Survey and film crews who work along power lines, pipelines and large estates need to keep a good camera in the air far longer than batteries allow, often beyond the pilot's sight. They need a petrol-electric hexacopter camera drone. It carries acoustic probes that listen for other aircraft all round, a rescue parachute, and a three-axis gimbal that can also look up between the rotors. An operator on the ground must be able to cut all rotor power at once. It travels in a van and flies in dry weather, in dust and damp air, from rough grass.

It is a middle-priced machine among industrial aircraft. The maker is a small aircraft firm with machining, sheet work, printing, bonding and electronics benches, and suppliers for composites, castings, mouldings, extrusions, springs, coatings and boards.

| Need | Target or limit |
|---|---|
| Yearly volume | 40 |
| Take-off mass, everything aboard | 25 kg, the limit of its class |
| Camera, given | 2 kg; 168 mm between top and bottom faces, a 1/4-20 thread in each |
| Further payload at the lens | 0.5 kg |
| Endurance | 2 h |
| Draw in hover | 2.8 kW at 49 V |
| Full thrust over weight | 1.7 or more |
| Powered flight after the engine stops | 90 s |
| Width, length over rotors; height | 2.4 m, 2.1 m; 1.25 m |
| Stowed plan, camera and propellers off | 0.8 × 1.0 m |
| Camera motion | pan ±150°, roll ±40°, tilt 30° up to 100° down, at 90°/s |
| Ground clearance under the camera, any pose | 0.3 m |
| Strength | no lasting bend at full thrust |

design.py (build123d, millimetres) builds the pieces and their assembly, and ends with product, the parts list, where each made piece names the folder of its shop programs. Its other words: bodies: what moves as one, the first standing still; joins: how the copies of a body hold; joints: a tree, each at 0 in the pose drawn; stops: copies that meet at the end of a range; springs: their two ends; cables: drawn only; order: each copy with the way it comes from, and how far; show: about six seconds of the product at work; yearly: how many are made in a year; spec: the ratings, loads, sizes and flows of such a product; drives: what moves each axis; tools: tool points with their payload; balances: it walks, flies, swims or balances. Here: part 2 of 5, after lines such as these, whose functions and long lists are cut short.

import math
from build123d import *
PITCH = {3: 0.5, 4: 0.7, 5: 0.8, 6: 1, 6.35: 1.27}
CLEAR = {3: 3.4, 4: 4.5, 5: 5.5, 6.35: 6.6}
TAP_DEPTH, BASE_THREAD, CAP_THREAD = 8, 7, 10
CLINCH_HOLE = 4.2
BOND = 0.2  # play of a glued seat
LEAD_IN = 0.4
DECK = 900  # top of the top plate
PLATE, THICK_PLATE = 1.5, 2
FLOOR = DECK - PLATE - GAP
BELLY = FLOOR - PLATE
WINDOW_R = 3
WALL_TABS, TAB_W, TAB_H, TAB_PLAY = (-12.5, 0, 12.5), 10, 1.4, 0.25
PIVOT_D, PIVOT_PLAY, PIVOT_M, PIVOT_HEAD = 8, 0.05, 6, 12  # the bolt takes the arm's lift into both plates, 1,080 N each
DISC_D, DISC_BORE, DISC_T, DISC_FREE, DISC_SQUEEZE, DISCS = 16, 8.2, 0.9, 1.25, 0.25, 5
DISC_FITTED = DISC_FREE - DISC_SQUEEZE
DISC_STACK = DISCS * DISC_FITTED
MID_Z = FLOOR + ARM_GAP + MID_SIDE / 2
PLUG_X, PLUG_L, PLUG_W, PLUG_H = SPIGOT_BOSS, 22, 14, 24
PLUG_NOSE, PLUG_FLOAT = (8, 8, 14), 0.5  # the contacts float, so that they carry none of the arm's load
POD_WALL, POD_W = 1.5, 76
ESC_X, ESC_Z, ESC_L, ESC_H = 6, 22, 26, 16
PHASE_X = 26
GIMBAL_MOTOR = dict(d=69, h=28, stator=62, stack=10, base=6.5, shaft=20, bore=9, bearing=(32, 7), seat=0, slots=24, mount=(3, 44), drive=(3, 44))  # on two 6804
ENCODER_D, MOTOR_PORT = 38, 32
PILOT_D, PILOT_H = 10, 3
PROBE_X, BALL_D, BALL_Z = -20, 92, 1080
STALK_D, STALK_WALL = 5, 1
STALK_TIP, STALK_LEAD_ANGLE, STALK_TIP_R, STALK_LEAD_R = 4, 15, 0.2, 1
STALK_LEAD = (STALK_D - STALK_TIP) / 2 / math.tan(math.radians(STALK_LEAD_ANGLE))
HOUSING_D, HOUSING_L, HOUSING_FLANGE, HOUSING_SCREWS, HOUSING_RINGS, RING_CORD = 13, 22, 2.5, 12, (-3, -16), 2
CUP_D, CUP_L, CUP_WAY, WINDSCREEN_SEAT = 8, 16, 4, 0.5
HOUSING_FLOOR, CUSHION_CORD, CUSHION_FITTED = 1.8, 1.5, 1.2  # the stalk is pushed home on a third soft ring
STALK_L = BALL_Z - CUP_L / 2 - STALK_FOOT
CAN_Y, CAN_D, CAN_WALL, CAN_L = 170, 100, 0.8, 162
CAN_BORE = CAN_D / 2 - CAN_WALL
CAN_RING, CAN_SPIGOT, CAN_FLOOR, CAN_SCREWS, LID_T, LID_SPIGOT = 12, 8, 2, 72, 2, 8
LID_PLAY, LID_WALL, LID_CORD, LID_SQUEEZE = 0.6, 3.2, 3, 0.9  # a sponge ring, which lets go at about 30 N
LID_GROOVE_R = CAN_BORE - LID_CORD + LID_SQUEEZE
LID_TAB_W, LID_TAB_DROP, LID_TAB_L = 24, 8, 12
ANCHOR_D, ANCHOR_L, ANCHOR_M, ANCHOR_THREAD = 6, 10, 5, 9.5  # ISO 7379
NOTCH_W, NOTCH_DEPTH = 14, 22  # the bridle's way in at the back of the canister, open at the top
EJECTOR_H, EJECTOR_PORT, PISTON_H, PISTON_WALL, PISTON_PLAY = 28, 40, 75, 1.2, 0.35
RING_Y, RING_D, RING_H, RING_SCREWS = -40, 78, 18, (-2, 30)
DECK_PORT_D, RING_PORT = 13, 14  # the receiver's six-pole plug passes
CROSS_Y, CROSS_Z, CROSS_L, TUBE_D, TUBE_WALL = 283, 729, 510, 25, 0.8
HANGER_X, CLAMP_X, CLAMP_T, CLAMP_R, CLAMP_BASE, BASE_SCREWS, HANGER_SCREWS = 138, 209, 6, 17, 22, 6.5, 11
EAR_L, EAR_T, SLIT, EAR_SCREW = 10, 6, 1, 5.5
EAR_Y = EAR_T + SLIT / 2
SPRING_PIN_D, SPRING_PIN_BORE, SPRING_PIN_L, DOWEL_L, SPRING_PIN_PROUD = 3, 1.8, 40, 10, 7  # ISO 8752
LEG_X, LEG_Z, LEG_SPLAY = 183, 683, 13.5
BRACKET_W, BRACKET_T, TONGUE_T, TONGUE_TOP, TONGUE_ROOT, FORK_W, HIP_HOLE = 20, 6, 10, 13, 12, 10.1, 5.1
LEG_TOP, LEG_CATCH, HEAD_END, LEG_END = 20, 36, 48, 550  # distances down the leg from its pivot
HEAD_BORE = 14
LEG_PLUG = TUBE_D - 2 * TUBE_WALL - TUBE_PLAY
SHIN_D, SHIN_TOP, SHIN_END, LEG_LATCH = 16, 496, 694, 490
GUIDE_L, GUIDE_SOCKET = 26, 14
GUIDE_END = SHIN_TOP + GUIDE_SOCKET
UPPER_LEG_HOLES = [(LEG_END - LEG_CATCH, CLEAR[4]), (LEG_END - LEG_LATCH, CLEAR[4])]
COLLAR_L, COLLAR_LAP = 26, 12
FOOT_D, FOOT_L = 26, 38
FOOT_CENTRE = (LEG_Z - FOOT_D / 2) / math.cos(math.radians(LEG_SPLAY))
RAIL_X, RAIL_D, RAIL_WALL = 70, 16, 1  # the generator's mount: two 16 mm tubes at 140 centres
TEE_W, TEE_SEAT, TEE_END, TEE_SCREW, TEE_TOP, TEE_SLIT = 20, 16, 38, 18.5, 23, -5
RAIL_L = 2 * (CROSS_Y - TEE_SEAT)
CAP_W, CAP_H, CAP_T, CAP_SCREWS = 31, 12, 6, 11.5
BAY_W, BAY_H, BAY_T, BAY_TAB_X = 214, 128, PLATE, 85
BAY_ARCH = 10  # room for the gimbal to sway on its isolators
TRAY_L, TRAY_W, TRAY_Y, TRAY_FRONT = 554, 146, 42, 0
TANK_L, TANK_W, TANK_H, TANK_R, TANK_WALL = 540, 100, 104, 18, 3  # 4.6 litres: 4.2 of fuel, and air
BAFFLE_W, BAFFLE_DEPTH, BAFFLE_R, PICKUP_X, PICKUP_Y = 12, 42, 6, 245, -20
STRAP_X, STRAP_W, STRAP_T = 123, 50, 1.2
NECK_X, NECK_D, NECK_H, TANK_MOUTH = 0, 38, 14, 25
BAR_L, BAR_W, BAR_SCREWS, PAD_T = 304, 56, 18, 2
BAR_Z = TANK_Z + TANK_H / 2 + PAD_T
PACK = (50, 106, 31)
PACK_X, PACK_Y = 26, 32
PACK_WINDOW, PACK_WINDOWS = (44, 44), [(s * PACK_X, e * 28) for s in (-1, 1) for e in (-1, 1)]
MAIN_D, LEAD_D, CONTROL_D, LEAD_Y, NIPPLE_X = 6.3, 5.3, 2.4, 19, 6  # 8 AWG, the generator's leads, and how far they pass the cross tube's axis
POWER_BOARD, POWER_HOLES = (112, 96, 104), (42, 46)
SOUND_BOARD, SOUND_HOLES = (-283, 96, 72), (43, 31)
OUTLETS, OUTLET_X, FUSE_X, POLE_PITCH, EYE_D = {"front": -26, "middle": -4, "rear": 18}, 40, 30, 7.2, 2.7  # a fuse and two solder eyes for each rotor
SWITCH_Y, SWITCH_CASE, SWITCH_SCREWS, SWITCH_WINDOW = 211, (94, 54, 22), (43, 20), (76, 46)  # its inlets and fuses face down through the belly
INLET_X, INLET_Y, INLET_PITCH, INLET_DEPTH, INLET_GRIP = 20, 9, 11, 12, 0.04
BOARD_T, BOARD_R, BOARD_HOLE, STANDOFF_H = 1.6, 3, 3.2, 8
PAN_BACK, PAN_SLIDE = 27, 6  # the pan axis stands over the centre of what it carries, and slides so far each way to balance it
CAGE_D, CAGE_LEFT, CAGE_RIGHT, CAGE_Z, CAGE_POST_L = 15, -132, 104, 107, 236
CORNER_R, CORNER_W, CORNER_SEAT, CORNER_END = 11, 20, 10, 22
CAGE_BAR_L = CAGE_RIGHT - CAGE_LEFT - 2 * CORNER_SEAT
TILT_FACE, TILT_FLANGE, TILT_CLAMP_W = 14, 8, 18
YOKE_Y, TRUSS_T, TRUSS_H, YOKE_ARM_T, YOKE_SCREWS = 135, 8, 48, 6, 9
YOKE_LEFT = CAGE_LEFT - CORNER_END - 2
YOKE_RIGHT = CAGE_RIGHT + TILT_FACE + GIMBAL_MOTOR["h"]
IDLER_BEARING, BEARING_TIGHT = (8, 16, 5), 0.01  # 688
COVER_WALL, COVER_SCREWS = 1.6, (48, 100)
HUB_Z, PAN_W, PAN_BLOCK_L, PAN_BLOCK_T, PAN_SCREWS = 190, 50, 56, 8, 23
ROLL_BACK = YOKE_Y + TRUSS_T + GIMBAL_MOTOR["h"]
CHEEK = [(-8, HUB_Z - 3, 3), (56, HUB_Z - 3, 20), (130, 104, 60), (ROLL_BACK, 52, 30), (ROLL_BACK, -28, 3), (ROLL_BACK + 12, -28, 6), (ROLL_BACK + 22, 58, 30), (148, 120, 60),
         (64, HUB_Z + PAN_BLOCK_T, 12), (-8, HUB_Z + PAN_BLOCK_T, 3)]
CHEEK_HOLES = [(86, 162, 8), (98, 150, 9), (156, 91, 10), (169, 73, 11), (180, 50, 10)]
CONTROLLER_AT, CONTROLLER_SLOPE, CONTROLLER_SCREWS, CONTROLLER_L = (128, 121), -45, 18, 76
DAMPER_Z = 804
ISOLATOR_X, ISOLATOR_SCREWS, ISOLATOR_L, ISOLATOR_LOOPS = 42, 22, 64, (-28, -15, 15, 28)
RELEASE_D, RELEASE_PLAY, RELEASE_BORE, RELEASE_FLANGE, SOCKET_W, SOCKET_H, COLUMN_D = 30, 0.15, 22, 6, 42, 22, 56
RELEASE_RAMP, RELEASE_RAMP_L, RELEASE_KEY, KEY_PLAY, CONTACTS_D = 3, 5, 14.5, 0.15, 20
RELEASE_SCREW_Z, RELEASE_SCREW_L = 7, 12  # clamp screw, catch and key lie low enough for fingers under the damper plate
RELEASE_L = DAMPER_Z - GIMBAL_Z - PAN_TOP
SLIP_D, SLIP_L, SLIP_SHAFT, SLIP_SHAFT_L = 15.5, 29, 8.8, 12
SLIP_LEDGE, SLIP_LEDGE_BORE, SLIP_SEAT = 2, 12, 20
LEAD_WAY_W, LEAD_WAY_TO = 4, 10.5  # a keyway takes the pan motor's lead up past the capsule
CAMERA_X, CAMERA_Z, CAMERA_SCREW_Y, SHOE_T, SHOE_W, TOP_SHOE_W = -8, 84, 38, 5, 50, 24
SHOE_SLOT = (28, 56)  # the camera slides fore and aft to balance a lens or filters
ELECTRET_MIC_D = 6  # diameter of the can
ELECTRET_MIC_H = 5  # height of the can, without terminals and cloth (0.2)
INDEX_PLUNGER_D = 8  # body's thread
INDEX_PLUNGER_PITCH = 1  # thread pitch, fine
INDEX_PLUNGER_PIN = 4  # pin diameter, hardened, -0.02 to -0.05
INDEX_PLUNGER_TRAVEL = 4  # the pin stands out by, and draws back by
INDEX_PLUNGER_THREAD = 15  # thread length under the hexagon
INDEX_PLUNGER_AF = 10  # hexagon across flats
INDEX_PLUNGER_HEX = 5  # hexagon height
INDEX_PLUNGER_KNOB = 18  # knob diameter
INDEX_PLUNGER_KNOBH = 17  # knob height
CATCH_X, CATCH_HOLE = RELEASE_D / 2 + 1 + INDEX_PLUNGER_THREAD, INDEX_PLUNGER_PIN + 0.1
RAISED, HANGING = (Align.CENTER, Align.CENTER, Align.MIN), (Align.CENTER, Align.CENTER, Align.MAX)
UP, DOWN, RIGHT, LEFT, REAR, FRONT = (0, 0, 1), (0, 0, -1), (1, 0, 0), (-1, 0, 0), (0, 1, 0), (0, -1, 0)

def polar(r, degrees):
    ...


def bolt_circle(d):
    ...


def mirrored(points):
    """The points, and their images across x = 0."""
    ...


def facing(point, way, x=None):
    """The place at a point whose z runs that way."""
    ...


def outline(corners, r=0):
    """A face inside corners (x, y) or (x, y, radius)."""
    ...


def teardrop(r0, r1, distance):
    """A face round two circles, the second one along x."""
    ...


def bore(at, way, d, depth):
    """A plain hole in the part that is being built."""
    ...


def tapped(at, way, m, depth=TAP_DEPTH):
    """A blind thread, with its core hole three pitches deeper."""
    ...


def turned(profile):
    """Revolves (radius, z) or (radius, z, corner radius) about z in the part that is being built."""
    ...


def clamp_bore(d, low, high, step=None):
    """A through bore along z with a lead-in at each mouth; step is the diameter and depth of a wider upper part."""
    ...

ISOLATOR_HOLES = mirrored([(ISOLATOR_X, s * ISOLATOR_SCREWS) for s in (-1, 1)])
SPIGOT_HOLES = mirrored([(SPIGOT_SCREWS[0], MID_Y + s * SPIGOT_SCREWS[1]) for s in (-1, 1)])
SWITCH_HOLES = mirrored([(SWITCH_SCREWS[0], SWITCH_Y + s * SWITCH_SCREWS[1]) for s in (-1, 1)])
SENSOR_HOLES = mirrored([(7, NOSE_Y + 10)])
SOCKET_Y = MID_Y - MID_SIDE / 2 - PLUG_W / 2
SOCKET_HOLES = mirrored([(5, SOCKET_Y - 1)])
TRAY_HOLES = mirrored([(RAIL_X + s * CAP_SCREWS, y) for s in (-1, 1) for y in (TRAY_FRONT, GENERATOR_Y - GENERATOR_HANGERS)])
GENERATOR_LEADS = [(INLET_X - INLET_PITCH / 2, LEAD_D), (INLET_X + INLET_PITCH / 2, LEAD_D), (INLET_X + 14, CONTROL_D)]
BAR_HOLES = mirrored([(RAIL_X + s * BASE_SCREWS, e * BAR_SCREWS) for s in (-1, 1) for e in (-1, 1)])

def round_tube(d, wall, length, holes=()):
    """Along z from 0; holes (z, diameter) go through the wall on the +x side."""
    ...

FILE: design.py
def make_probe_stalk():
    """Its coned foot opens the housing's rings without cutting them."""
    r, hole = STALK_D / 2, STALK_D / 2 - STALK_WALL
    with BuildPart() as stalk:
        turned([(hole, 0), (STALK_TIP / 2, 0, STALK_TIP_R), (r, STALK_LEAD, STALK_LEAD_R), (r, STALK_L), (hole, STALK_L)])
    return stalk.part


def make_probe_housing():
    """Two spaced soft rings hold the stalk clear of its wall, and a third clear of its floor."""
    with BuildPart() as housing:
        with BuildSketch():
            SlotCenterToCenter(2 * HOUSING_SCREWS, 9, rotation=90)
            Circle(HOUSING_D / 2 + 1.5)
        extrude(amount=HOUSING_FLANGE)
        Cylinder(HOUSING_D / 2, HOUSING_L, align=HANGING)
        bore((0, 0, HOUSING_FLANGE), DOWN, STALK_D + 1, HOUSING_FLANGE + HOUSING_L - HOUSING_FLOOR)
        Hole(STALK_D / 2 - STALK_WALL + 0.2)
        with Locations(*[(0, 0, z) for z in HOUSING_RINGS]):
            Cylinder(STALK_D / 2 + 0.82 * RING_CORD, RING_CORD + 0.6, mode=Mode.SUBTRACT)
        with Locations((0, HOUSING_SCREWS), (0, -HOUSING_SCREWS)):
            Hole(CLEAR[3] / 2)
    return housing.part


def make_microphone_cup():
    r, stalk, mic = CUP_D / 2, (STALK_D + BOND) / 2, (ELECTRET_MIC_D + BOND) / 2
    with BuildPart() as cup:
        turned([(stalk, 0), (r - 0.5, 0), (r, 0.5), (r, CUP_L - 0.3), (r - 0.3, CUP_L), (mic, CUP_L), (mic, CUP_L - ELECTRET_MIC_H), (CUP_WAY / 2, CUP_L - ELECTRET_MIC_H),
                (CUP_WAY / 2, CUP_L / 2), (stalk, CUP_L / 2)])
    return cup.part


def make_windscreen():
    with BuildPart() as ball:
        Sphere(BALL_D / 2)
        bore((0, 0, WINDSCREEN_SEAT), DOWN, CUP_D, BALL_D)
    return ball.part


def make_canister():
    tube = round_tube(CAN_D, CAN_WALL, CAN_L)
    with BuildPart() as canister:
        add(tube)
        with BuildSketch(Plane.XZ):
            with Locations((0, CAN_L)):
                SlotOverall(2 * NOTCH_DEPTH, NOTCH_W, rotation=90)
        extrude(amount=-CAN_D, mode=Mode.SUBTRACT)
    return canister.part


def make_canister_base():
    r, spigot, top = CAN_D / 2 + 1, CAN_BORE - BOND, CAN_RING + CAN_SPIGOT
    with BuildPart() as base:
        turned([(EJECTOR_PORT / 2, 0), (r - 0.5, 0), (r, 0.5), (r, CAN_RING), (spigot, CAN_RING), (spigot, top - 0.5), (spigot - 0.5, top),
                (spigot - 1.5, top), (spigot - 1.5, CAN_FLOOR, 0.8), (EJECTOR_PORT / 2, CAN_FLOOR)])
        with Locations(*bolt_circle(CAN_SCREWS)):
            Hole(CLEAR[3] / 2)
    return base.part


def make_canister_lid():
    """A sponge ring keeps it on until the canopy pushes it off. Its tab, at the back, roofs the bridle's notch and takes a finger."""
    r, seat = CAN_D / 2, CAN_BORE - LID_PLAY
    low, high = (-LID_SPIGOT / 2 + s * 0.65 * LID_CORD for s in (-1, 1))
    skirt, foot = r + LID_PLAY, -LID_TAB_DROP
    with BuildPart() as lid:
        turned([(0, 0), (seat - LID_WALL, 0, 0.8), (seat - LID_WALL, -LID_SPIGOT), (seat - 0.8, -LID_SPIGOT), (seat, 0.8 - LID_SPIGOT), (seat, low), (LID_GROOVE_R, low),
                (LID_GROOVE_R, high), (seat, high), (seat, 0), (r, 0), (r, LID_T - 0.5), (r - 0.5, LID_T), (0, LID_T)])
        extrude(Plane.YZ * outline([(r - 4, 0), (skirt, 0), (skirt, foot, 1), (skirt + LID_TAB_L, foot, 0.9), (skirt + LID_TAB_L, foot + LID_T, 0.9), (skirt + LID_T, foot + LID_T, 2),
                                    (skirt + LID_T, LID_T, 2), (r - 4, LID_T)]), LID_TAB_W / 2, both=True)
    return lid.part


def make_canopy_piston():
    """A deep cup that the ejector throws up the canister; it is too long to cock"""
    r = CAN_BORE - PISTON_PLAY
    with BuildPart() as piston:
        turned([(0, 0), (r, 0, 2), (r, PISTON_H, 0.5), (r - PISTON_WALL, PISTON_H, 0.5), (r - PISTON_WALL, PISTON_WALL, 1), (0, PISTON_WALL)])
    return piston.part


def make_receiver_ring():
    r = RING_D / 2
    with BuildPart() as ring:
        turned([(0, 0), (r, 0), (r, RING_H, 1), (r - 3, RING_H), (r - 3, 5), (r - 5, 5), (r - 5, PLATE), (0, PLATE)])
        with Locations(*[(0, y) for y in RING_SCREWS]):
            Hole(CLEAR[3] / 2)
        for x, y in SPIGOT_HOLES:
            bore((x, y - RING_Y, 0), UP, 9, 3)  # the spigot's screws bear on the deck itself
        with Locations((0, RING_PORT)):
            Cylinder(DECK_PORT_D / 2 - 0.3, 2 * PLATE, align=HANGING)  # lines the hole in the deck
            Hole(DECK_PORT_D / 2 - 1.5)
        bore((0, r, PLATE + 2), FRONT, 4, 6)  # drains it, and lets a rod lift the receiver off the screws
    return ring.part


# ---------------------------------------------------------------- undercarriage
def ears(r):
    """Corners of a clamp's two ears, which stand out along x from a ring of that radius."""
    return [(r, -EAR_Y, 2.5), (r + EAR_L, -EAR_Y, 2), (r + EAR_L, EAR_Y, 2), (r, EAR_Y, 2.5)]


def pinch(r, z=0, m=3):
    """The slit between those ears, and the hole of the screw that draws it shut from the -y side."""
    with Locations((0, 0, z)):
        Box(r + EAR_L, SLIT, 200, align=(Align.MIN, Align.CENTER, Align.CENTER), mode=Mode.SUBTRACT)
    bore((r + EAR_SCREW, 0, z), FRONT, CLEAR[m], EAR_T + SLIT)
    bore((r + EAR_SCREW, 0, z), REAR, m, EAR_T + SLIT)


def pinch_screw(r, z=0):
    return facing((r + EAR_SCREW, -EAR_Y, z), FRONT)


def bracket_clamp_profile():
    r = CLAMP_R
    return outline([(-r, -CLAMP_BASE, 4), (r, -CLAMP_BASE, 4), *ears(r), (r, r, 8), (-r, r, r)])


def make_bracket_clamp():
    with BuildPart() as clamp:
        extrude(bracket_clamp_profile(), CLAMP_T / 2, both=True)
        clamp_bore(TUBE_D, -CLAMP_T / 2, CLAMP_T / 2)
        pinch(CLAMP_R)
        for s in (-1, 1):
            tapped((s * BASE_SCREWS, -CLAMP_BASE, 0), REAR, 3, BASE_THREAD)
        bore((0, CLAMP_R, 0), FRONT, SPRING_PIN_D, CLAMP_R + CLAMP_BASE)
    return clamp.part


HANGER_H = BELLY - CROSS_Z


def tube_hanger_profile():
    r = CLAMP_R
    with BuildSketch(mode=Mode.PRIVATE) as sketch:
        add(outline([(-r, -CLAMP_BASE, 4), (r, -CLAMP_BASE, 4), *ears(r), (r, HANGER_H, 1), (-r, HANGER_H, 1)]))
        with Locations((0, 40), (0, 90)):
            RectangleRounded(25, 45, 6, mode=Mode.SUBTRACT)
    return sketch.face()


def make_tube_hanger():
    with BuildPart() as hanger:
        extrude(tube_hanger_profile(), CLAMP_T / 2, both=True)
        clamp_bore(TUBE_D, -CLAMP_T / 2, CLAMP_T / 2)
        pinch(CLAMP_R)
        for s in (-1, 1):
            tapped((s * BASE_SCREWS, -CLAMP_BASE, 0), REAR, 3, BASE_THREAD)
            tapped((s * HANGER_SCREWS, HANGER_H, 0), FRONT, 3)
    return hanger.part


CROSS_HOLES = [(way, CROSS_L / 2 + s * x) for way, x in ((RIGHT, RAIL_X), (REAR, CLAMP_X)) for s in (-1, 1)]


def make_cross_tube():
    """Pins through the rail tees and the outer clamps take the legs' fore-and-aft moment."""
    blank = round_tube(TUBE_D, TUBE_WALL, CROSS_L)
    with BuildPart() as tube:
        add(blank)
        for way, z in CROSS_HOLES:
            bore(Vector(0, 0, z) - Vector(way) * TUBE_D / 2, way, SPRING_PIN_D, TUBE_D)
    return tube.part


def make_rail():
    return round_tube(RAIL_D, RAIL_WALL, RAIL_L)


def rail_tee_profile():
    r, w = CLAMP_R, TEE_W / 2
    return outline([(-r, -r, r), (10, -r, 12), (20, -w, 8), (TEE_END, -w, 1), (TEE_END, w, 1), (20, w, 8), (5, TEE_TOP, 3), (-r, TEE_TOP, 2)])


def make_rail_tee():
    """Clamps a cross tube; a rail is bonded into its socket."""
    r, top = CLAMP_R, TEE_TOP
    with BuildPart() as tee:
        extrude(rail_tee_profile(), TEE_W / 2, both=True)
        clamp_bore(TUBE_D, -TEE_W / 2, TEE_W / 2)
        bore((TEE_END, 0, 0), LEFT, RAIL_D + BOND, TEE_END - TEE_SEAT)
        with Locations((TEE_SLIT, top, 0)):
            Box(SLIT, top, TEE_W, align=(Align.CENTER, Align.MAX, Align.CENTER), mode=Mode.SUBTRACT)
        bore((TEE_SLIT, TEE_SCREW, 0), LEFT, CLEAR[3], r)
        bore((TEE_SLIT, TEE_SCREW, 0), RIGHT, 3, TEE_END)
        bore((-r, 0, 0), RIGHT, SPRING_PIN_D, r + TEE_SEAT)
    return tee.part


def make_bay_frame():
    """Braces the cross tube against the body; y = 0 is the belly."""
    w = BAY_W / 2
    with BuildPart() as frame:
        with BuildSketch():
            side = [(48, BAY_ARCH - BAY_H, 10), (66, -BAY_H, 10), (w, -BAY_H, 4), (w, 0, 0)]
            add(outline(side + [(-x, y, r) for x, y, r in reversed(side)]))
            with Locations(*mirrored([(BAY_TAB_X, 0)])):
                Rectangle(TAB_W, 2 * TAB_H)
            with Locations((0, (BAY_ARCH - BAY_H) / 2)):
                RectangleRounded(124, BAY_H - BAY_ARCH - 24, 12, mode=Mode.SUBTRACT)
            with Locations(*mirrored([(87, -36), (87, -92)])):
                RectangleRounded(18, 48, WINDOW_R, mode=Mode.SUBTRACT)
            with Locations(*mirrored([(RAIL_X, CROSS_Z + TEE_SCREW - BELLY)])):
                Circle(CLEAR[3] / 2, mode=Mode.SUBTRACT)
        extrude(amount=BAY_T)
    return frame.part


def half_clamp_profile():
    """One half of a split clamp on a rail: it lies below y = 0."""
    w = CAP_W / 2
    with BuildSketch(mode=Mode.PRIVATE) as sketch:
        add(outline([(-w, -SLIT / 2, 0), (-w, -CAP_H, 1), (w, -CAP_H, 1), (w, -SLIT / 2, 0)]))
        Circle(RAIL_D / 2, mode=Mode.SUBTRACT)
    return sketch.face()


def half_clamp(screw_hole):
    with BuildPart() as half:
        extrude(half_clamp_profile(), CAP_T / 2, both=True)
        for s in (-1, 1):
            bore((s * CAP_SCREWS, 0, 0), FRONT, screw_hole, CAP_H)
    return half.part


def make_rail_cap():
    return half_clamp(CLEAR[3])


def make_rail_saddle():
    return half_clamp(3)


TANK_DROP = CROSS_Z - BAR_Z - THICK_PLATE


def make_tank_hanger():
    w, drop = CAP_W / 2, TANK_DROP
    with BuildPart() as hanger:
        with BuildSketch():
            add(outline([(-w, -SLIT / 2, 0), (-w, -18, 6), (-11, -28, 6), (-11, -drop, 1), (11, -drop, 1), (11, -28, 6), (w, -18, 6), (w, -SLIT / 2, 0)]))
            Circle(RAIL_D / 2, mode=Mode.SUBTRACT)
            with Locations((0, -drop / 2)):
                RectangleRounded(10, drop - 30, 4, mode=Mode.SUBTRACT)
        extrude(amount=CAP_T / 2, both=True)
        for s in (-1, 1):
            tapped((s * CAP_SCREWS, -SLIT / 2, 0), FRONT, 3, CAP_THREAD)
            tapped((s * BASE_SCREWS, -drop, 0), REAR, 3)
    return hanger.part


def make_battery_tray():
    end, edge = TRAY_L / 2, TRAY_W / 2
    with BuildPart() as tray:
        with BuildSketch():
            RectangleRounded(TRAY_L, TRAY_W, 6)
            with Locations(*mirrored([(end - 62, s * (edge - 19)) for s in (-1, 1)])):
                RectangleRounded(70, 15, WINDOW_R, mode=Mode.SUBTRACT)
            with Locations(*mirrored([(end - 9, s * (edge - 26)) for s in (-1, 1)]), *mirrored([(end - 29, 0)])):
                SlotOverall(38, 7, rotation=90, mode=Mode.SUBTRACT)
            with Locations(*mirrored([(132, 0)])):
                RectangleRounded(82, TRAY_W - 28, 10, mode=Mode.SUBTRACT)
            with Locations(*mirrored([(RAIL_X + 10, 0)])):
                RectangleRounded(40, 68, 6, mode=Mode.SUBTRACT)
            with Locations(*mirrored([(RAIL_X, s * (edge - 16)) for s in (-1, 1)])):
                RectangleRounded(28, 14, WINDOW_R, mode=Mode.SUBTRACT)
            with Locations((0, edge - 16)):
                RectangleRounded(2 * PACK_X + PACK[0] - 6, 22, WINDOW_R, mode=Mode.SUBTRACT)  # behind the packs
            with Locations(*[(x, PACK_Y - TRAY_Y + y) for x, y in PACK_WINDOWS]):
                RectangleRounded(*PACK_WINDOW, 6, mode=Mode.SUBTRACT)
            with Locations(*mirrored([(PACK_X + PACK[0] / 2 + 1.5, PACK_Y - TRAY_Y)])):
                SlotOverall(24, 3, rotation=90, mode=Mode.SUBTRACT)  # the packs' strap
            with Locations(*[(x, y - TRAY_Y) for x, y in TRAY_HOLES]):
                Circle(CLEAR[3] / 2, mode=Mode.SUBTRACT)
        extrude(amount=PLATE)
    return tray.part


def make_lead_grip():
    """Bonded on the rear cross tube, it takes the shaking off the generator's leads, which snap into it"""
    with BuildPart() as grip:
        with BuildSketch():
            add(outline([(INLET_X - 11, -5), (INLET_X - 11, -LEAD_Y - 4), (INLET_X + 19, -LEAD_Y - 4), (INLET_X + 19, -5)], 1))
            for x, d in GENERATOR_LEADS:
                with Locations((x, -LEAD_Y)):
                    Circle(d / 2, mode=Mode.SUBTRACT)
                    Rectangle(0.7 * d, 5, align=(Align.CENTER, Align.MAX), mode=Mode.SUBTRACT)
        extrude(amount=9, both=True)
        bore((0, 0, 0), RIGHT, TUBE_D + BOND, RAIL_X)
    return grip.part


def make_battery_pad():
    """Keeps the packs off the tray"""
    with BuildPart() as pad:
        with BuildSketch():
            RectangleRounded(2 * PACK_X + PACK[0], PACK[1], 3)
            with Locations(*PACK_WINDOWS):
                RectangleRounded(*PACK_WINDOW, 6, mode=Mode.SUBTRACT)
        extrude(amount=PAD_T)
    return pad.part


BRACKET_TOP, FORK_ROOT = CROSS_Z - CLAMP_BASE - LEG_Z, TONGUE_TOP * math.cos(math.radians(LEG_SPLAY))
BRACKET_HOLES = [(x - LEG_X, BRACKET_TOP, s * BASE_SCREWS) for x in (HANGER_X, CLAMP_X) for s in (-1, 1)]


def leg_bracket_profile():
    top, under, inner, outer = BRACKET_TOP, BRACKET_TOP - BRACKET_T, HANGER_X - LEG_X, CLAMP_X - LEG_X
    seat = [Vector(s * TUBE_D / 2, 0.1 - TONGUE_ROOT).rotate(Axis.Z, LEG_SPLAY) for s in (-1, 1)]  # square to the leg
    return outline([(inner - 18, top, 1), (inner - 18, under, 3), (-22, under, 5.5), *[(p.X, p.Y, 1) for p in seat], (19, under, 5.5), (outer + 6, under, 1), (outer + 6, top, 1)])


def make_leg_bracket():
    """A plate under two clamps, with a fork round the leg's bolt. The fork's flat ends stop the leg head from turning either way; x is outward and y up."""
    with BuildPart() as bracket:
        extrude(leg_bracket_profile(), BRACKET_W / 2, both=True)
        with Locations((0, FORK_ROOT, 0)):
            Box(60, 30, FORK_W, align=(Align.CENTER, Align.MAX, Align.CENTER), mode=Mode.SUBTRACT)
        Hole(HIP_HOLE / 2)
        for at in BRACKET_HOLES:
            bore(at, FRONT, CLEAR[3], BRACKET_T + 1)
    return bracket.part


def make_leg_head():
    """Its coned top bears on the root of the fork. The leg plugs over it, and comes off when its red catch is unscrewed."""
    r, plug = TUBE_D / 2, LEG_PLUG / 2
    slope = math.tan(math.radians(LEG_SPLAY))
    with BuildPart() as head:
        turned([(0, TONGUE_TOP - slope), (1, TONGUE_TOP - slope), (r, TONGUE_TOP - r * slope), (r, -LEG_TOP), (plug, -LEG_TOP), (plug, 0.8 - HEAD_END), (plug - 0.8, -HEAD_END),
                (HEAD_BORE / 2, -HEAD_END), (HEAD_BORE / 2, -LEG_TOP), (0, -LEG_TOP)])
        with Locations(*[(0, s * (TONGUE_T / 2 + r / 2), -TONGUE_ROOT) for s in (-1, 1)]):
            Box(TUBE_D, r, 30, align=RAISED, mode=Mode.SUBTRACT)
        bore((0, -r, 0), REAR, HIP_HOLE, TUBE_D)
        bore((r, 0, -LEG_CATCH), LEFT, 4, r)
    return head.part

def make_upper_leg():
    return round_tube(TUBE_D, TUBE_WALL, LEG_END - LEG_TOP, UPPER_LEG_HOLES)


def make_lower_leg():
    return round_tube(SHIN_D, TUBE_WALL, SHIN_END - SHIN_TOP)


def make_leg_guide():
    """Bonded on the lower leg, and pinned in the upper one by the latch"""
    r, socket, hole = LEG_PLUG / 2, (SHIN_D + BOND) / 2, HEAD_BORE / 2
    with BuildPart() as guide:
        turned([(socket, 0), (r - 0.5, 0), (r, 0.5), (r, GUIDE_L - 0.5), (r - 0.5, GUIDE_L), (hole, GUIDE_L), (hole, GUIDE_SOCKET), (socket, GUIDE_SOCKET)])
        bore((r, 0, GUIDE_END - LEG_LATCH), LEFT, 4, r)
    return guide.part


COLLAR_R = TUBE_D / 2 + 2.5


def leg_collar_profile():
    r = COLLAR_R
    return outline([(-r, -r, r), (r - 6, -r, 9), (r - 0.5, -EAR_Y, 5.5), *ears(r)[1:3], (r - 0.5, EAR_Y, 5.5), (r - 6, r, 9), (-r, r, r)])


def make_leg_collar():
    with BuildPart() as collar:
        extrude(leg_collar_profile(), COLLAR_L)
        clamp_bore(SHIN_D, 0, COLLAR_L, (TUBE_D, COLLAR_LAP))
        pinch(COLLAR_R, COLLAR_L - COLLAR_LAP)
    return collar.part


def make_foot():
    """The origin is the middle of its round end."""
    r, top, seat = FOOT_D / 2, FOOT_L - FOOT_D / 2, FOOT_CENTRE - SHIN_END
    with BuildPart() as foot:
        turned([(0, -r), (r, -r, r), (r, 9), (r - 0.8, 10), (r, 11), (r - 0.5, top, 3), (SHIN_D / 2, top), (SHIN_D / 2, seat, 0.5), (0, seat)])
    return foot.part


# ---------------------------------------------------------------- tank
def tank_shape(inset):
    """The outside, or what lies so far inside it. The straps lie in two grooves, which stiffen the walls; under each, a fold in the rear wall breaks the slosh."""
    w, h, r = TANK_W - 2 * inset, TANK_H - 2 * inset, TANK_R - inset
    section = lambda x, sunk: Plane.YZ.offset(x) * outline([(a * (w / 2 - sunk), b * (h / 2 - sunk)) for a, b in ((1, 1), (-1, 1), (-1, -1), (1, -1))], r - sunk)
    floor, ramp, neck, rim = STRAP_W / 2 + 1, 6, NECK_D / 2 - inset, TANK_H / 2 + NECK_H - inset
    with BuildPart() as shape:
        Box(TANK_L - 2 * inset, w, h)
        fillet(shape.edges(), r)
        for x in (-STRAP_X, STRAP_X):
            with Locations((x, 0, 0)):
                Box(2 * (floor + ramp), 2 * w, 2 * h, mode=Mode.SUBTRACT)
            loft([section(x - floor - ramp, 0), section(x - floor, STRAP_T), section(x + floor, STRAP_T), section(x + floor + ramp, 0)], ruled=True)
            with BuildSketch():
                with Locations((x, TANK_W / 2)):
                    SlotOverall(2 * (BAFFLE_DEPTH + inset), BAFFLE_W + 2 * inset, rotation=90)
            extrude(amount=TANK_H, both=True, mode=Mode.SUBTRACT)
            fillet([edge for edge in shape.edges(Select.NEW) if edge.bounding_box().size.Z < h - 2 * STRAP_T - 1], BAFFLE_R - inset)
        revolve(Pos(NECK_X, 0, 0) * (Plane.XZ * outline([(0, 0), (neck + 6, 0), (neck + 6, h / 2), (neck, h / 2, 2 + inset), (neck, rim), (0, rim)])), Axis((NECK_X, 0, 0), UP))
    return shape.part


def make_fuel_tank():
    outside, inside = tank_shape(0), tank_shape(TANK_WALL)
    with BuildPart() as tank:
        add(outside)
        add(inside, mode=Mode.SUBTRACT)
        bore((NECK_X, 0, TANK_H / 2 + NECK_H), DOWN, TANK_MOUTH, NECK_H)
    return tank.part


def make_tank_bar():
    with BuildPart() as bar:
        with BuildSketch():
            RectangleRounded(BAR_L, BAR_W, 4)
            RectangleRounded(108, BAR_W - 16, 10, mode=Mode.SUBTRACT)
            with Locations(*mirrored([(STRAP_X - 4, 0)])):
                RectangleRounded(44, BAR_W - 24, 10, mode=Mode.SUBTRACT)
            with Locations((NECK_X, 0)):
                Circle(NECK_D / 2 + 2, mode=Mode.SUBTRACT)
            with Locations(*BAR_HOLES):
                Circle(CLEAR[3] / 2, mode=Mode.SUBTRACT)
        extrude(amount=THICK_PLATE)
    return bar.part


def make_tank_pad():
    """Keeps the bar's screw heads off the tank"""
    with BuildPart() as pad:
        with BuildSketch():
            RectangleRounded(50, BAR_W - 2, 4)
            with Locations(*[(x - RAIL_X, y) for x, y in BAR_HOLES if x > 0]):
                Circle(4, mode=Mode.SUBTRACT)
        extrude(amount=PAD_T)
    return pad.part


# ---------------------------------------------------------------- boards
def board(size, holes):
    with BuildPart() as bare:
        with BuildSketch():
            RectangleRounded(*size[1:], BOARD_R)
            with GridLocations(2 * holes[0], 2 * holes[1], 2, 2):
                Circle(BOARD_HOLE / 2, mode=Mode.SUBTRACT)
        extrude(amount=BOARD_T)
    return bare.part


def make_power_board():
    bare = board(POWER_BOARD, POWER_HOLES)
    with BuildPart() as power:
        add(bare)
        with Locations(*mirrored([(OUTLET_X, y + s * POLE_PITCH / 2) for y in OUTLETS.values() for s in (-1, 1)])):
            Hole(EYE_D / 2)
    return power.part


def make_acoustic_board():
    return board(SOUND_BOARD, SOUND_HOLES)


# ---------------------------------------------------------------- gimbal
def make_damper_plate():
    with BuildPart() as plate:
        with BuildSketch():
            RectangleRounded(2 * ISOLATOR_X + 16, ISOLATOR_L, 8)
            Circle((CONTACTS_D + BOND) / 2, mode=Mode.SUBTRACT)
            with Locations(*ISOLATOR_HOLES, *bolt_circle(GIMBAL_MOTOR["mount"][1])):
                Circle(CLEAR[3] / 2, mode=Mode.SUBTRACT)
        extrude(amount=THICK_PLATE)
    return plate.part


def release_socket_profile():
    w, boss = SOCKET_W / 2, INDEX_PLUNGER_D
    side = [(w, w, 5), (-w, w, 5), (-w, boss, 4.5), (-CATCH_X, boss, 1)]
    return outline(side + [(x, -y, r) for x, y, r in reversed(side)])


def make_release_socket():
    """A pin across the back of its bore lets the spigot in one way only; a sprung catch at the left holds it, and a wing screw in front takes up the play."""
    w = SOCKET_W / 2
    with BuildPart() as socket:
        extrude(release_socket_profile(), SOCKET_H)
        clamp_bore(RELEASE_D, 0, SOCKET_H)
        bore((-w, RELEASE_KEY, RELEASE_SCREW_Z), RIGHT, SPRING_PIN_D, SOCKET_W)
        bore((-CATCH_X, 0, RELEASE_SCREW_Z), RIGHT, INDEX_PLUNGER_D, CATCH_X)
        bore((0, -w, RELEASE_SCREW_Z), REAR, 4, w)
        for x, y in bolt_circle(GIMBAL_MOTOR["mount"][1]):
            tapped((x, y, SOCKET_H), DOWN, 3)
    return socket.part


RELEASE_R, RELEASE_FLAT = (RELEASE_D - RELEASE_PLAY) / 2, RELEASE_KEY - SPRING_PIN_D / 2 - KEY_PLAY


def make_release_spigot():
    """Its coned top pushes the catch back; its flat passes the socket's pin. The slip ring stands on a ledge in its bore."""
    r, hole, mouth = RELEASE_R, RELEASE_BORE / 2, RELEASE_L - SOCKET_H
    seat, ledge = (SLIP_D + BOND) / 2, SLIP_LEDGE_BORE / 2
    with BuildPart() as spigot:
        turned([(ledge, 0), (COLUMN_D / 2, 0), (COLUMN_D / 2, RELEASE_FLANGE), (r, RELEASE_FLANGE, 0.8), (r, RELEASE_L - RELEASE_RAMP_L), (r - RELEASE_RAMP, RELEASE_L), (hole, RELEASE_L),
                (hole, SLIP_SEAT), (seat + LEAD_IN, SLIP_SEAT), (seat, SLIP_SEAT - LEAD_IN), (seat, SLIP_LEDGE), (ledge, SLIP_LEDGE)])
        Box(LEAD_WAY_TO, LEAD_WAY_W, SLIP_SEAT, align=(Align.MIN, Align.CENTER, Align.MIN), mode=Mode.SUBTRACT)
        with Locations((0, RELEASE_FLAT, mouth)):
            Box(RELEASE_D, r, SOCKET_H, align=(Align.CENTER, Align.MIN, Align.MIN), mode=Mode.SUBTRACT)
        with Locations(*bolt_circle(GIMBAL_MOTOR["mount"][1])):
            Hole(CLEAR[3] / 2)
        bore((-r, 0, mouth + RELEASE_SCREW_Z), RIGHT, CATCH_HOLE, r)
    return spigot.part


def make_column_cover():
    """A lattice sleeve between the pan motor and the quick release."""
    height = RELEASE_L - RELEASE_FLANGE - SOCKET_H - 1
    with BuildPart() as cover:
        Cylinder(COLUMN_D / 2, height, align=RAISED)
        Hole(COLUMN_D / 2 - 2.5)
        for row, turn in ((0.33, 0), (0.67, 15)):
            with Locations((0, 0, row * height)):
                with PolarLocations(COLUMN_D / 2, 12, turn):
                    Box(10, 6.5, 6.5, rotation=(45, 0, 0), mode=Mode.SUBTRACT)
    return cover.part


def make_pan_block():
    """Carries a motor between the pan arm's cheeks; there is one at each end of the arm."""
    with BuildPart() as block:
        with BuildSketch():
            RectangleRounded(PAN_W, PAN_BLOCK_L, 2)
            Circle(MOTOR_PORT / 2, mode=Mode.SUBTRACT)
            with Locations(*bolt_circle(GIMBAL_MOTOR["mount"][1])):
                Circle(CLEAR[3] / 2, mode=Mode.SUBTRACT)
        extrude(amount=PAN_BLOCK_T)
        for s in (-1, 1):
            for y in (-PAN_SCREWS, PAN_SCREWS):
                tapped((s * PAN_W / 2, y, PAN_BLOCK_T / 2), (-s, 0, 0), 3)
    return block.part


CONTROLLER_HOLES = [(CONTROLLER_AT[0] + dy, CONTROLLER_AT[1] + dz) for s in (-1, 1) for dy, dz in [polar(s * CONTROLLER_SCREWS, CONTROLLER_SLOPE)]]
HUB_SCREWS = [(PAN_BACK + s * PAN_SCREWS, HUB_Z + PAN_BLOCK_T / 2) for s in (-1, 1)]
CHEEK_SCREWS = [(ROLL_BACK + PAN_BLOCK_T / 2, s * PAN_SCREWS) for s in (-1, 1)] + CONTROLLER_HOLES


def make_pan_cheek():
    with BuildPart() as cheek:
        with BuildSketch():
            add(outline(CHEEK))
            with Locations(*CHEEK_SCREWS):
                Circle(CLEAR[3] / 2, mode=Mode.SUBTRACT)
            with Locations(*HUB_SCREWS):
                SlotCenterToCenter(2 * PAN_SLIDE, CLEAR[3], mode=Mode.SUBTRACT)
            for y, z, d in CHEEK_HOLES:
                with Locations((y, z)):
                    Circle(d / 2, mode=Mode.SUBTRACT)
        extrude(amount=THICK_PLATE)
    return cheek.part


def make_yoke_truss():
    """The yoke's back, a triangulated beam on the roll motor; y is up."""
    h, chord, tip, taper = TRUSS_H / 2, 6, 15, 35
    i = h - chord
    with BuildPart() as truss:
        with BuildSketch():
            edge = [(YOKE_LEFT, tip, 0), (YOKE_LEFT + taper, h, 20), (YOKE_RIGHT - taper, h, 20), (YOKE_RIGHT, tip, 0)]
            add(outline(edge + [(x, -y, r) for x, y, r in reversed(edge)]))
            for s, end in ((1, YOKE_RIGHT - 16), (-1, -YOKE_LEFT - 16)):
                webs = [[(29, -i), (29, i), (61, i)], [(37, -i), (70, i - 1), (103, -i)], [(79, i), (111, 2 - i), (end, 4 - tip), (end, tip - 3), (end - 20, i)]]
                add([outline([(s * x, y) for x, y in web], WINDOW_R) for web in webs], mode=Mode.SUBTRACT)
            Circle(MOTOR_PORT / 2, mode=Mode.SUBTRACT)
            with Locations(*bolt_circle(GIMBAL_MOTOR["drive"][1])):
                Circle(CLEAR[3] / 2, mode=Mode.SUBTRACT)
        extrude(amount=TRUSS_T)
        for y in (-YOKE_SCREWS, YOKE_SCREWS):
            tapped((YOKE_LEFT, y, TRUSS_T / 2), RIGHT, 3)
            tapped((YOKE_RIGHT, y, TRUSS_T / 2), LEFT, 3)
    return truss.part


YOKE_END = YOKE_Y + TRUSS_T
MOTOR_ARM_R, IDLER_ARM_R = 29, 13


def make_motor_arm():
    with BuildPart() as arm:
        extrude(outline([(-MOTOR_ARM_R, -MOTOR_ARM_R - 3.5, MOTOR_ARM_R - 1), (YOKE_END, -13.5, 3), (YOKE_END, 13.5, 3), (-MOTOR_ARM_R, MOTOR_ARM_R + 3.5, MOTOR_ARM_R - 1)]), YOKE_ARM_T)
        extrude(Pos(66, 0) * teardrop(12, 8.5, 20), YOKE_ARM_T, mode=Mode.SUBTRACT)
        Hole(MOTOR_PORT / 2)
        with Locations(*bolt_circle(GIMBAL_MOTOR["mount"][1]), *[(YOKE_END - TRUSS_T / 2, s * YOKE_SCREWS) for s in (-1, 1)]):
            Hole(CLEAR[3] / 2)
        with Locations(*[(x, 0) for x in COVER_SCREWS]):
            Hole(1.5)
    return arm.part


def make_idler_arm():
    with BuildPart() as arm:
        with BuildSketch():
            add(outline([(-IDLER_ARM_R, -IDLER_ARM_R, IDLER_ARM_R - 0.5), (YOKE_END, -13.5, 3), (YOKE_END, 13.5, 3), (-IDLER_ARM_R, IDLER_ARM_R, IDLER_ARM_R - 0.5)]))
            with Locations((74, 0)):
                SlotOverall(38, 14, mode=Mode.SUBTRACT)
        extrude(amount=YOKE_ARM_T)
        Hole(IDLER_BEARING[1] / 2 - 1.2)
        bore((0, 0, YOKE_ARM_T), DOWN, IDLER_BEARING[1] - BEARING_TIGHT, IDLER_BEARING[2])
        with Locations(*[(YOKE_END - TRUSS_T / 2, s * YOKE_SCREWS) for s in (-1, 1)]):
            Hole(CLEAR[3] / 2)
        with Locations(*[(x, 0) for x in COVER_SCREWS]):
            Hole(1.5)
    return arm.part


COVER_SEAT, COVER_L = 3.5, YOKE_END - 10


def arm_cover(sections):
    """A shell over a yoke arm, lofted through (z, front radius, rear radius, length); z = 0 is the arm's outer face."""
    skin = lambda inset: [Pos(0, 0, z - (inset if k else 0)) * teardrop(r0 - inset, r1 - inset, length) for k, (z, r0, r1, length) in enumerate(sections)]
    low = sections[0][0]
    with BuildPart() as room:
        loft(skin(COVER_WALL), ruled=True)
        with Locations(*[(x, 0, 0) for x in COVER_SCREWS]):
            Cylinder(4.8, 20, align=RAISED, mode=Mode.SUBTRACT)  # screw bosses
    with BuildPart() as cover:
        loft(skin(0), ruled=True)
        add(room.part, mode=Mode.SUBTRACT)
        with Locations((YOKE_END - 14, 0, low)):
            Box(40, 60, 30, align=(Align.MIN, Align.CENTER, Align.MIN), mode=Mode.SUBTRACT)
        for x in COVER_SCREWS:
            bore((x, 0, COVER_SEAT), UP, 6.4, 20)
            bore((x, 0, 0), UP, CLEAR[3], COVER_SEAT)
    return cover.part


def make_motor_cover():
    return arm_cover([(-YOKE_ARM_T, 35, 17.5, COVER_L), (1, 35, 17.5, COVER_L), (7, 32, 13, COVER_L - 8), (14, 22, 7, 52)])


def make_idler_cover():
    return arm_cover([(-YOKE_ARM_T, 17, 16, COVER_L), (1, 17, 16, COVER_L), (6, 14, 11, COVER_L - 8), (11, 9, 7, 52)])


def make_idler_axle():
    """Bonded into a cage corner; it runs in the idler arm's bearing"""
    r, journal, shoulder = CAGE_D / 2, (IDLER_BEARING[0] + BEARING_TIGHT / 2) / 2, 5.2
    plug = CORNER_END - CORNER_SEAT
    seat = plug + CAGE_LEFT - CORNER_END - YOKE_LEFT
    end = seat + IDLER_BEARING[2] + 1
    with BuildPart() as axle:
        turned([(0, 0), (r - 0.5, 0), (r, 0.5), (r, plug), (shoulder, plug), (shoulder, seat), (journal, seat), (journal, end - 0.5), (journal - 0.5, end), (0, end)])
    return axle.part


def make_cage_post():
    return round_tube(CAGE_D, TUBE_WALL, CAGE_POST_L)


def make_cage_bar():
    return round_tube(CAGE_D, TUBE_WALL, CAGE_BAR_L)


def cage_corner_profile():
    r, w = CORNER_R, CORNER_R - 0.5
    return outline([(-w, -CORNER_END, 1), (w, -CORNER_END, 1), (w, -EAR_Y, 3.2), *ears(r)[1:3], (w, EAR_Y, 3.2), (6, r, 5), (-w, r, 10)])


def make_cage_corner():
    """Slides on a post for balancing; a bar is bonded into its socket, which opens toward -y."""
    with BuildPart() as corner:
        extrude(cage_corner_profile(), CORNER_W / 2, both=True)
        clamp_bore(CAGE_D, -CORNER_W / 2, CORNER_W / 2)
        bore((0, -CORNER_END, 0), REAR, CAGE_D + BOND, CORNER_END - CORNER_SEAT)
        pinch(CORNER_R)
    return corner.part


TILT_SCREWS = GIMBAL_MOTOR["drive"][1] / 2


def tilt_clamp_profile():
    r, reach, back = CORNER_R, TILT_SCREWS + 5, TILT_FLANGE - TILT_FACE
    side = [(-TILT_FACE, -reach, 1), (back, -reach, 1), (back, -r, 3.2), (6, -r, 5), (r - 0.5, -EAR_Y, 3.2), ears(r)[1]]
    with BuildSketch(mode=Mode.PRIVATE) as sketch:
        add(outline(side + [(x, -y, k) for x, y, k in reversed(side)]))
        with Locations((-TILT_FACE, 0)):
            Circle(GIMBAL_MOTOR["bore"] / 2, mode=Mode.SUBTRACT)  # the camera's lead
    return sketch.face()


def make_tilt_clamp():
    """Joins the right post to the tilt motor's bell, which lies at -x."""
    with BuildPart() as clamp:
        extrude(tilt_clamp_profile(), TILT_CLAMP_W / 2, both=True)
        clamp_bore(CAGE_D, -TILT_CLAMP_W / 2, TILT_CLAMP_W / 2)
        pinch(CORNER_R)
        for s in (-1, 1):
            bore((-TILT_FACE, s * TILT_SCREWS, 0), RIGHT, CLEAR[3], TILT_FLANGE)
    return clamp.part


SHOE_TOP = CAGE_Z - CAMERA_Z


def shoe_profile():
    r, top, end = CORNER_R, SHOE_TOP, -SHOE_SLOT[1] - 8
    return outline([(-r, -r, r), (6, -r, 5), (r - 0.5, -EAR_Y, 6.5), *ears(r)[1:3], (r - 1, EAR_Y, 6.5), (r - 1, top, 1), (end, top, 1), (end, top - SHOE_T, 1), (-r, top - SHOE_T, 6.5)])


def shoe_slot():
    """For the 1/4-20 tripod screw; it lies on the platform."""
    with BuildSketch(Plane.XZ.offset(-SHOE_TOP), mode=Mode.PRIVATE) as sketch:
        with Locations((-sum(SHOE_SLOT) / 2, 0)):
            SlotCenterToCenter(SHOE_SLOT[1] - SHOE_SLOT[0], CLEAR[6.35])
    return sketch.sketch.face()


def camera_shoe(width):
    """Clamps a bar of the cage, and carries the camera on a platform that lies toward +y and runs back along -x."""
    with BuildPart() as shoe:
        extrude(shoe_profile(), width / 2, both=True)
        clamp_bore(CAGE_D, -width / 2, width / 2)
        for z in shoe_screws(width):
            pinch(CORNER_R, z)
        extrude(shoe_slot(), SHOE_T, dir=FRONT, mode=Mode.SUBTRACT)
    return shoe.part


def shoe_screws(width):
    return (6 - width / 2, width / 2 - 6) if width > 30 else (0,)


def make_camera_shoe():
    return camera_shoe(SHOE_W)


def make_top_shoe():
    return camera_shoe(TOP_SHOE_W)


# ---------------------------------------------------------------- bought parts
def screw(d, length, head_d, head_h, top_d):
    with BuildPart() as part:
        turned([(0, -length), (0.38 * d, -length), (d / 2, 0.12 * d - length), (d / 2, 0), (head_d / 2, 0),
                (head_d / 2, head_h - min((head_d - top_d) / 2, 0.75 * head_h)), (top_d / 2, head_h), (0, head_h)])
        with BuildSketch(Plane.XY.offset(head_h)):
            RegularPolygon(0.36 * d, 6)
        extrude(amount=-0.55 * head_h, mode=Mode.SUBTRACT)
    return part.part


def button_screw(d, length):
    """ISO 7380"""
    return screw(d, length, 1.9 * d, 0.55 * d, d)


def cap_screw(length):
    """ISO 4762 M3"""
    return screw(3, length, 5.5, 3, 5)


def lock_nut(d, flats, hexagon, height):
    """ISO 7040"""
    with BuildPart() as nut:
        with BuildSketch():
            RegularPolygon(flats / 2, 6, major_radius=False)
        extrude(amount=hexagon)
        Cylinder(0.46 * flats, height, align=RAISED)
        Hole(d / 2)
    return nut.part


def ring(bore_d, outside, height):
    return round_tube(outside, (outside - bore_d) / 2, height)


def o_ring(bore_d, cord):
    with BuildPart() as part:
        Torus((bore_d + cord) / 2, cord / 2)
    return part.part


def make_clinch_nut():
    with BuildPart() as nut:
        turned([(1.5, -0.9), (CLINCH_HOLE / 2, -0.9), (CLINCH_HOLE / 2, 0), (3.15, 0), (3.15, 1.5), (1.5, 1.5)])
    return nut.part


PIVOT_GRIP, PIVOT_THREAD = DECK - BELLY + DISC_STACK, 11  # shoulder and thread as ISO 7379, 8 x 50


def make_pivot_bolt():
    """The nut draws its washer against the shoulder, which sets the disc springs."""
    r, m, tip, head = (PIVOT_D - PIVOT_PLAY) / 2, PIVOT_M / 2, -PIVOT_GRIP - PIVOT_THREAD, PIVOT_HEAD / 2
    with BuildPart() as bolt:
        turned([(0, tip), (m - 0.5, tip), (m, tip + 0.5), (m, -PIVOT_GRIP), (r - 0.3, -PIVOT_GRIP), (r, 0.3 - PIVOT_GRIP), (r, 0), (head, 0), (head, 3, 1.5), (0, 3)])
        with BuildSketch(Plane.XY.offset(3)):
            RegularPolygon(2.3, 6)
        extrude(amount=-2.4, mode=Mode.SUBTRACT)
    return bolt.part


def make_disc_spring():
    """As fitted; its rim stands on z = 0."""
    with BuildPart() as disc:
        turned([(DISC_D / 2, 0), (DISC_D / 2, DISC_T), (DISC_BORE / 2, DISC_FITTED), (DISC_BORE / 2, DISC_FITTED - DISC_T)])
    return disc.part


def make_bridle_anchor():
    """A shoulder screw, round which a leg of the bridle is spliced; the shoulder's end lies on z = 0."""
    r, m, top = ANCHOR_D / 2, ANCHOR_M / 2, ANCHOR_L + 4.5
    with BuildPart() as anchor:
        turned([(0, -ANCHOR_THREAD), (m - 0.5, -ANCHOR_THREAD), (m, 0.5 - ANCHOR_THREAD), (m, 0), (r, 0), (r, ANCHOR_L), (5, ANCHOR_L), (5, top, 0.5), (0, top)])
        with BuildSketch(Plane.XY.offset(top)):
            RegularPolygon(1.7, 6)
        extrude(amount=-2.4, mode=Mode.SUBTRACT)
    return anchor.part


def wing_screw(length):
    """DIN 316 M4"""
    with BuildPart() as part:
        turned([(0, -length), (1.6, -length), (2, 0.4 - length), (2, 0), (4, 0), (3.5, 4.6), (0, 4.6)])
        extrude(Plane.XZ * outline([(-3, 1, 0), (3, 1, 0), (10, 5, 3), (10, 10.5, 3), (4, 10.5, 2), (0, 4, 1), (-4, 10.5, 2), (-10, 10.5, 3), (-10, 5, 3)]), 1.1, both=True)
    return part.part


def motor_base(m):
    """The mounting face lies on z = 0 and the bell toward +z. Air leaves through the vents round the rim."""
    r, (seat, _) = m["d"] / 2 - 1, m["bearing"]
    with BuildPart() as base:
        Cylinder(r, m["base"], align=RAISED)
        Cylinder(seat / 2 + 2, motor_room(m), align=RAISED)
        Hole(seat / 2)
        if m["bore"]:
            bore((0, 0, 0), UP, ENCODER_D, 3)
        else:
            with BuildSketch():
                with PolarLocations(PHASE_X, 4):
                    SlotOverall(18, 11, rotation=90)
            extrude(amount=m["base"], mode=Mode.SUBTRACT)
            revolve(Plane.XZ * outline([(r - 7, 2), (r, 2), (r, m["base"]), (r - 7, m["base"])]), Axis.Z, mode=Mode.SUBTRACT)
            with PolarLocations(r - 1.5, 8, 22.5):
                Box(2.4, 5, m["base"], align=RAISED)
        for x, y in bolt_circle(m["mount"][1]):
            bore((x, y, 0), UP, m["mount"][0], m["base"])
    return base.part


def motor_room(m):
    """Height of the bell's inner face, less its running gap."""
    return m["h"] - m["seat"] - (3 if m["seat"] else 5) - 0.5


def motor_stator(m):
    """Laminated teeth with their coils, on the base's bearing tube."""
    r, low, high = m["stator"] / 2, m["base"] + 0.5, motor_room(m) - 0.5
    with BuildPart() as stator:
        with Locations((0, 0, (low + high) / 2)):
            Cylinder(r, m["stack"])
            Cylinder(r - 1.2, high - low)
        if not m["bore"]:
            with Locations((0, 0, 2.5)):
                Cylinder(r - 0.5, low, align=RAISED)
            bore((0, 0, 2.5), UP, m["d"] - 15, low - 2.5)
        Hole(m["bearing"][0] / 2 + 2)
        with PolarLocations(r - 5, m["slots"]):
            Box(12, 1.6, 2 * m["h"], mode=Mode.SUBTRACT)
    return stator.part


def motor_bell(m):
    """Steel ring with its magnets, end cap and shaft."""
    r, low, cap, face = m["d"] / 2, m["base"] + 0.6, motor_room(m) + 0.5, m["h"] - m["seat"]
    shaft, gap, hub = (m["shaft"] - 0.05) / 2, m["stator"] / 2 + 0.4, m["drive"][1] / 2 + 4
    with BuildPart() as bell:
        turned([(0, 3.2), (shaft, 3.2), (shaft, cap), (gap, cap), (gap, low), (r, low), (r, face - 3), (r - 3, face), (0, face)])
        if m["bore"]:
            Hole(m["bore"] / 2)
        else:
            turned([(0, cap), (hub, cap), (hub, m["h"]), (PILOT_D / 2 - 0.025, m["h"]), (PILOT_D / 2 - 0.025, m["h"] + PILOT_H), (0, m["h"] + PILOT_H)])
            with BuildSketch(Plane.XY.offset(cap)):
                with PolarLocations((hub + gap) / 2, 6):
                    RectangleRounded(gap - hub - 6, 16, 3)
            extrude(amount=face - cap, mode=Mode.SUBTRACT)
        for x, y in bolt_circle(m["drive"][1]):
            bore((x, y, m["h"]), DOWN, m["drive"][0], m["h"] - cap)
    return bell.part


def motor_bearing(m):
    return ring(m["shaft"], *m["bearing"])


def make_gimbal_encoder():
    return ring(GIMBAL_MOTOR["bore"] + 1, ENCODER_D, 2.5)


def case(x, y, z, r=3, holes=()):
    """A boxed unit that stands on z = 0; holes are (point, way, thread)."""
    with BuildPart() as unit:
        with BuildSketch():
            RectangleRounded(x, y, r)
        extrude(amount=z)
        chamfer(unit.edges().group_by(Axis.Z)[-1], 0.8)
        for at, way, m in holes:
            bore(at, way, m, TAP_DEPTH)
    return unit.part


def threads(holes, depth=TAP_DEPTH, male=False):
    return [{"male": male, "d": m, "pitch": PITCH[m], "from": list(at), "to": [a + w * depth for a, w in zip(at, way)]} for at, way, m in holes]


ESC_W = POD_W - 2 * POD_WALL
ESC_THREADS = [((0, s * ESC_W / 2, ESC_H / 2), (0, -s, 0), 4) for s in (-1, 1)]
SENSOR_THREADS = [((x, 0, 0), UP, 3) for x, _ in SENSOR_HOLES]
SOCKET_THREADS = [((x, y - SOCKET_Y, 0), UP, 3) for x, y in SOCKET_HOLES]
CONTROLLER_THREADS = [((s * PAN_W / 2, e * CONTROLLER_SCREWS, 7), (-s, 0, 0), 3) for s in (-1, 1) for e in (-1, 1)]
ISOLATOR_H = BELLY - DAMPER_Z - THICK_PLATE
ISOLATOR_THREADS = [((0, s * ISOLATOR_SCREWS, z), way, 3) for s in (-1, 1) for z, way in ((0, UP), (ISOLATOR_H, DOWN))]
CAMERA_THREADS = [((0, CAMERA_SCREW_Y, s * CAMERA_Z), (0, 0, -s), 6.35) for s in (-1, 1)]
HANGER_THREADS = [((s * CAP_SCREWS, 0, -SLIT / 2), DOWN, 3) for s in (-1, 1)]
SWITCH_THREADS = [((x, y - SWITCH_Y, 0), UP, 3) for x, y in SWITCH_HOLES]


def make_speed_controller():
    body = case(ESC_L, ESC_W, ESC_H, 1, ESC_THREADS)
    with BuildPart() as unit:
        add(body)
        with Locations((0, 0, ESC_H)):
            with GridLocations(4, 1, 6, 1):
                Box(1.2, ESC_W - 12, 6, align=RAISED)  # cooling fins
    return unit.part


def make_arm_socket():
    """Keyed, floating power and signal sockets for both middle arms."""
    body = case(2 * (PLUG_X - PLUG_FLOAT), PLUG_W - 1, PLUG_H + 6, 1, SOCKET_THREADS)
    with BuildPart() as socket:
        add(body)
        with Locations(*mirrored([(PLUG_X, 0, MID_Z - FLOOR + 2)])):
            Box(2 * (PLUG_NOSE[0] + PLUG_FLOAT), PLUG_NOSE[1] + 2 * PLUG_FLOAT, PLUG_NOSE[2] + 2 * PLUG_FLOAT, mode=Mode.SUBTRACT)
    return socket.part


def make_arm_plug():
    with BuildPart() as plug:
        Box(PLUG_L, PLUG_W, PLUG_H, align=(Align.MIN, Align.CENTER, Align.CENTER))
        with Locations((0, 0, 2)):
            Box(*PLUG_NOSE, align=(Align.MAX, Align.CENTER, Align.CENTER))
    return plug.part


def make_gimbal_socket():
    """Sprung contacts, which stand through the damper plate; its underside is z = 0."""
    r = CONTACTS_D / 2
    with BuildPart() as socket:
        turned([(0, -0.5), (r, -0.5), (r, THICK_PLATE), (r + 3, THICK_PLATE), (r + 3, THICK_PLATE + 2), (r - 3, THICK_PLATE + 2), (r - 3, 8), (0, 8)])
    return socket.part


def make_gimbal_plug():
    """Contact pads in the spigot's mouth, which is z = 0."""
    with BuildPart() as plug:
        with Locations((0, 0, -0.5)):
            Cylinder((RELEASE_BORE - BOND) / 2, 6, align=HANGING)
    return plug.part


def make_slip_ring_body():
    """The fixed leads leave its top."""
    with BuildPart() as body:
        Cylinder(SLIP_D / 2, SLIP_L, align=RAISED)
        chamfer(body.edges().filter_by(GeomType.CIRCLE), LEAD_IN)
        bore((0, 0, 0), UP, SLIP_SHAFT + PIVOT_PLAY, SLIP_L / 2)
    return body.part


def make_slip_ring_shaft():
    """It stands out of the body below z = 0, and the turning leads leave its end."""
    with BuildPart() as shaft:
        with Locations((0, 0, -SLIP_SHAFT_L)):
            Cylinder(SLIP_SHAFT / 2, SLIP_SHAFT_L + SLIP_L / 2 - PIVOT_PLAY, align=RAISED)
        chamfer(shaft.edges().group_by(Axis.Z)[0], LEAD_IN)
    return shaft.part


def make_index_plunger_body():
    with BuildPart() as body:
        Cylinder(INDEX_PLUNGER_D / 2, INDEX_PLUNGER_THREAD, align=(Align.CENTER, Align.CENTER, Align.MAX))
        chamfer(body.edges().group_by(Axis.Z)[0], 0.6 * INDEX_PLUNGER_PITCH)
        with BuildSketch():
            RegularPolygon(INDEX_PLUNGER_AF / 2, 6, major_radius=False)
        extrude(amount=INDEX_PLUNGER_HEX)
        Cylinder(INDEX_PLUNGER_PIN / 2 + 0.03, 4 * INDEX_PLUNGER_THREAD, mode=Mode.SUBTRACT)
    return body.part

def make_index_plunger_plunger():
    low, r = INDEX_PLUNGER_HEX + 0.3, INDEX_PLUNGER_KNOB / 2  # the knob's underside
    with BuildPart() as plunger:
        with Locations((0, 0, -INDEX_PLUNGER_THREAD - INDEX_PLUNGER_TRAVEL)):
            Cylinder(INDEX_PLUNGER_PIN / 2, INDEX_PLUNGER_THREAD + INDEX_PLUNGER_TRAVEL + low + 1, align=(Align.CENTER, Align.CENTER, Align.MIN))
        chamfer(plunger.edges().group_by(Axis.Z)[0], 0.08 * INDEX_PLUNGER_PIN)
        with BuildSketch(Plane.XZ):
            with BuildLine():
                neck = Spline((0.62 * r, low), (0.94 * r, low + 0.55 * INDEX_PLUNGER_KNOBH), tangents=((-0.1, 1), (1, 0.9)))
                rim = ThreePointArc(neck @ 1, (r, low + 0.65 * INDEX_PLUNGER_KNOBH), (0.93 * r, low + 0.76 * INDEX_PLUNGER_KNOBH))
                crown = Spline(rim @ 1, (0, low + INDEX_PLUNGER_KNOBH), tangents=((-0.6, 0.5), (-1, 0)))
                Polyline(crown @ 1, (0, low), neck @ 0)
            make_face()
        revolve(axis=Axis.Z)
    return plunger.part
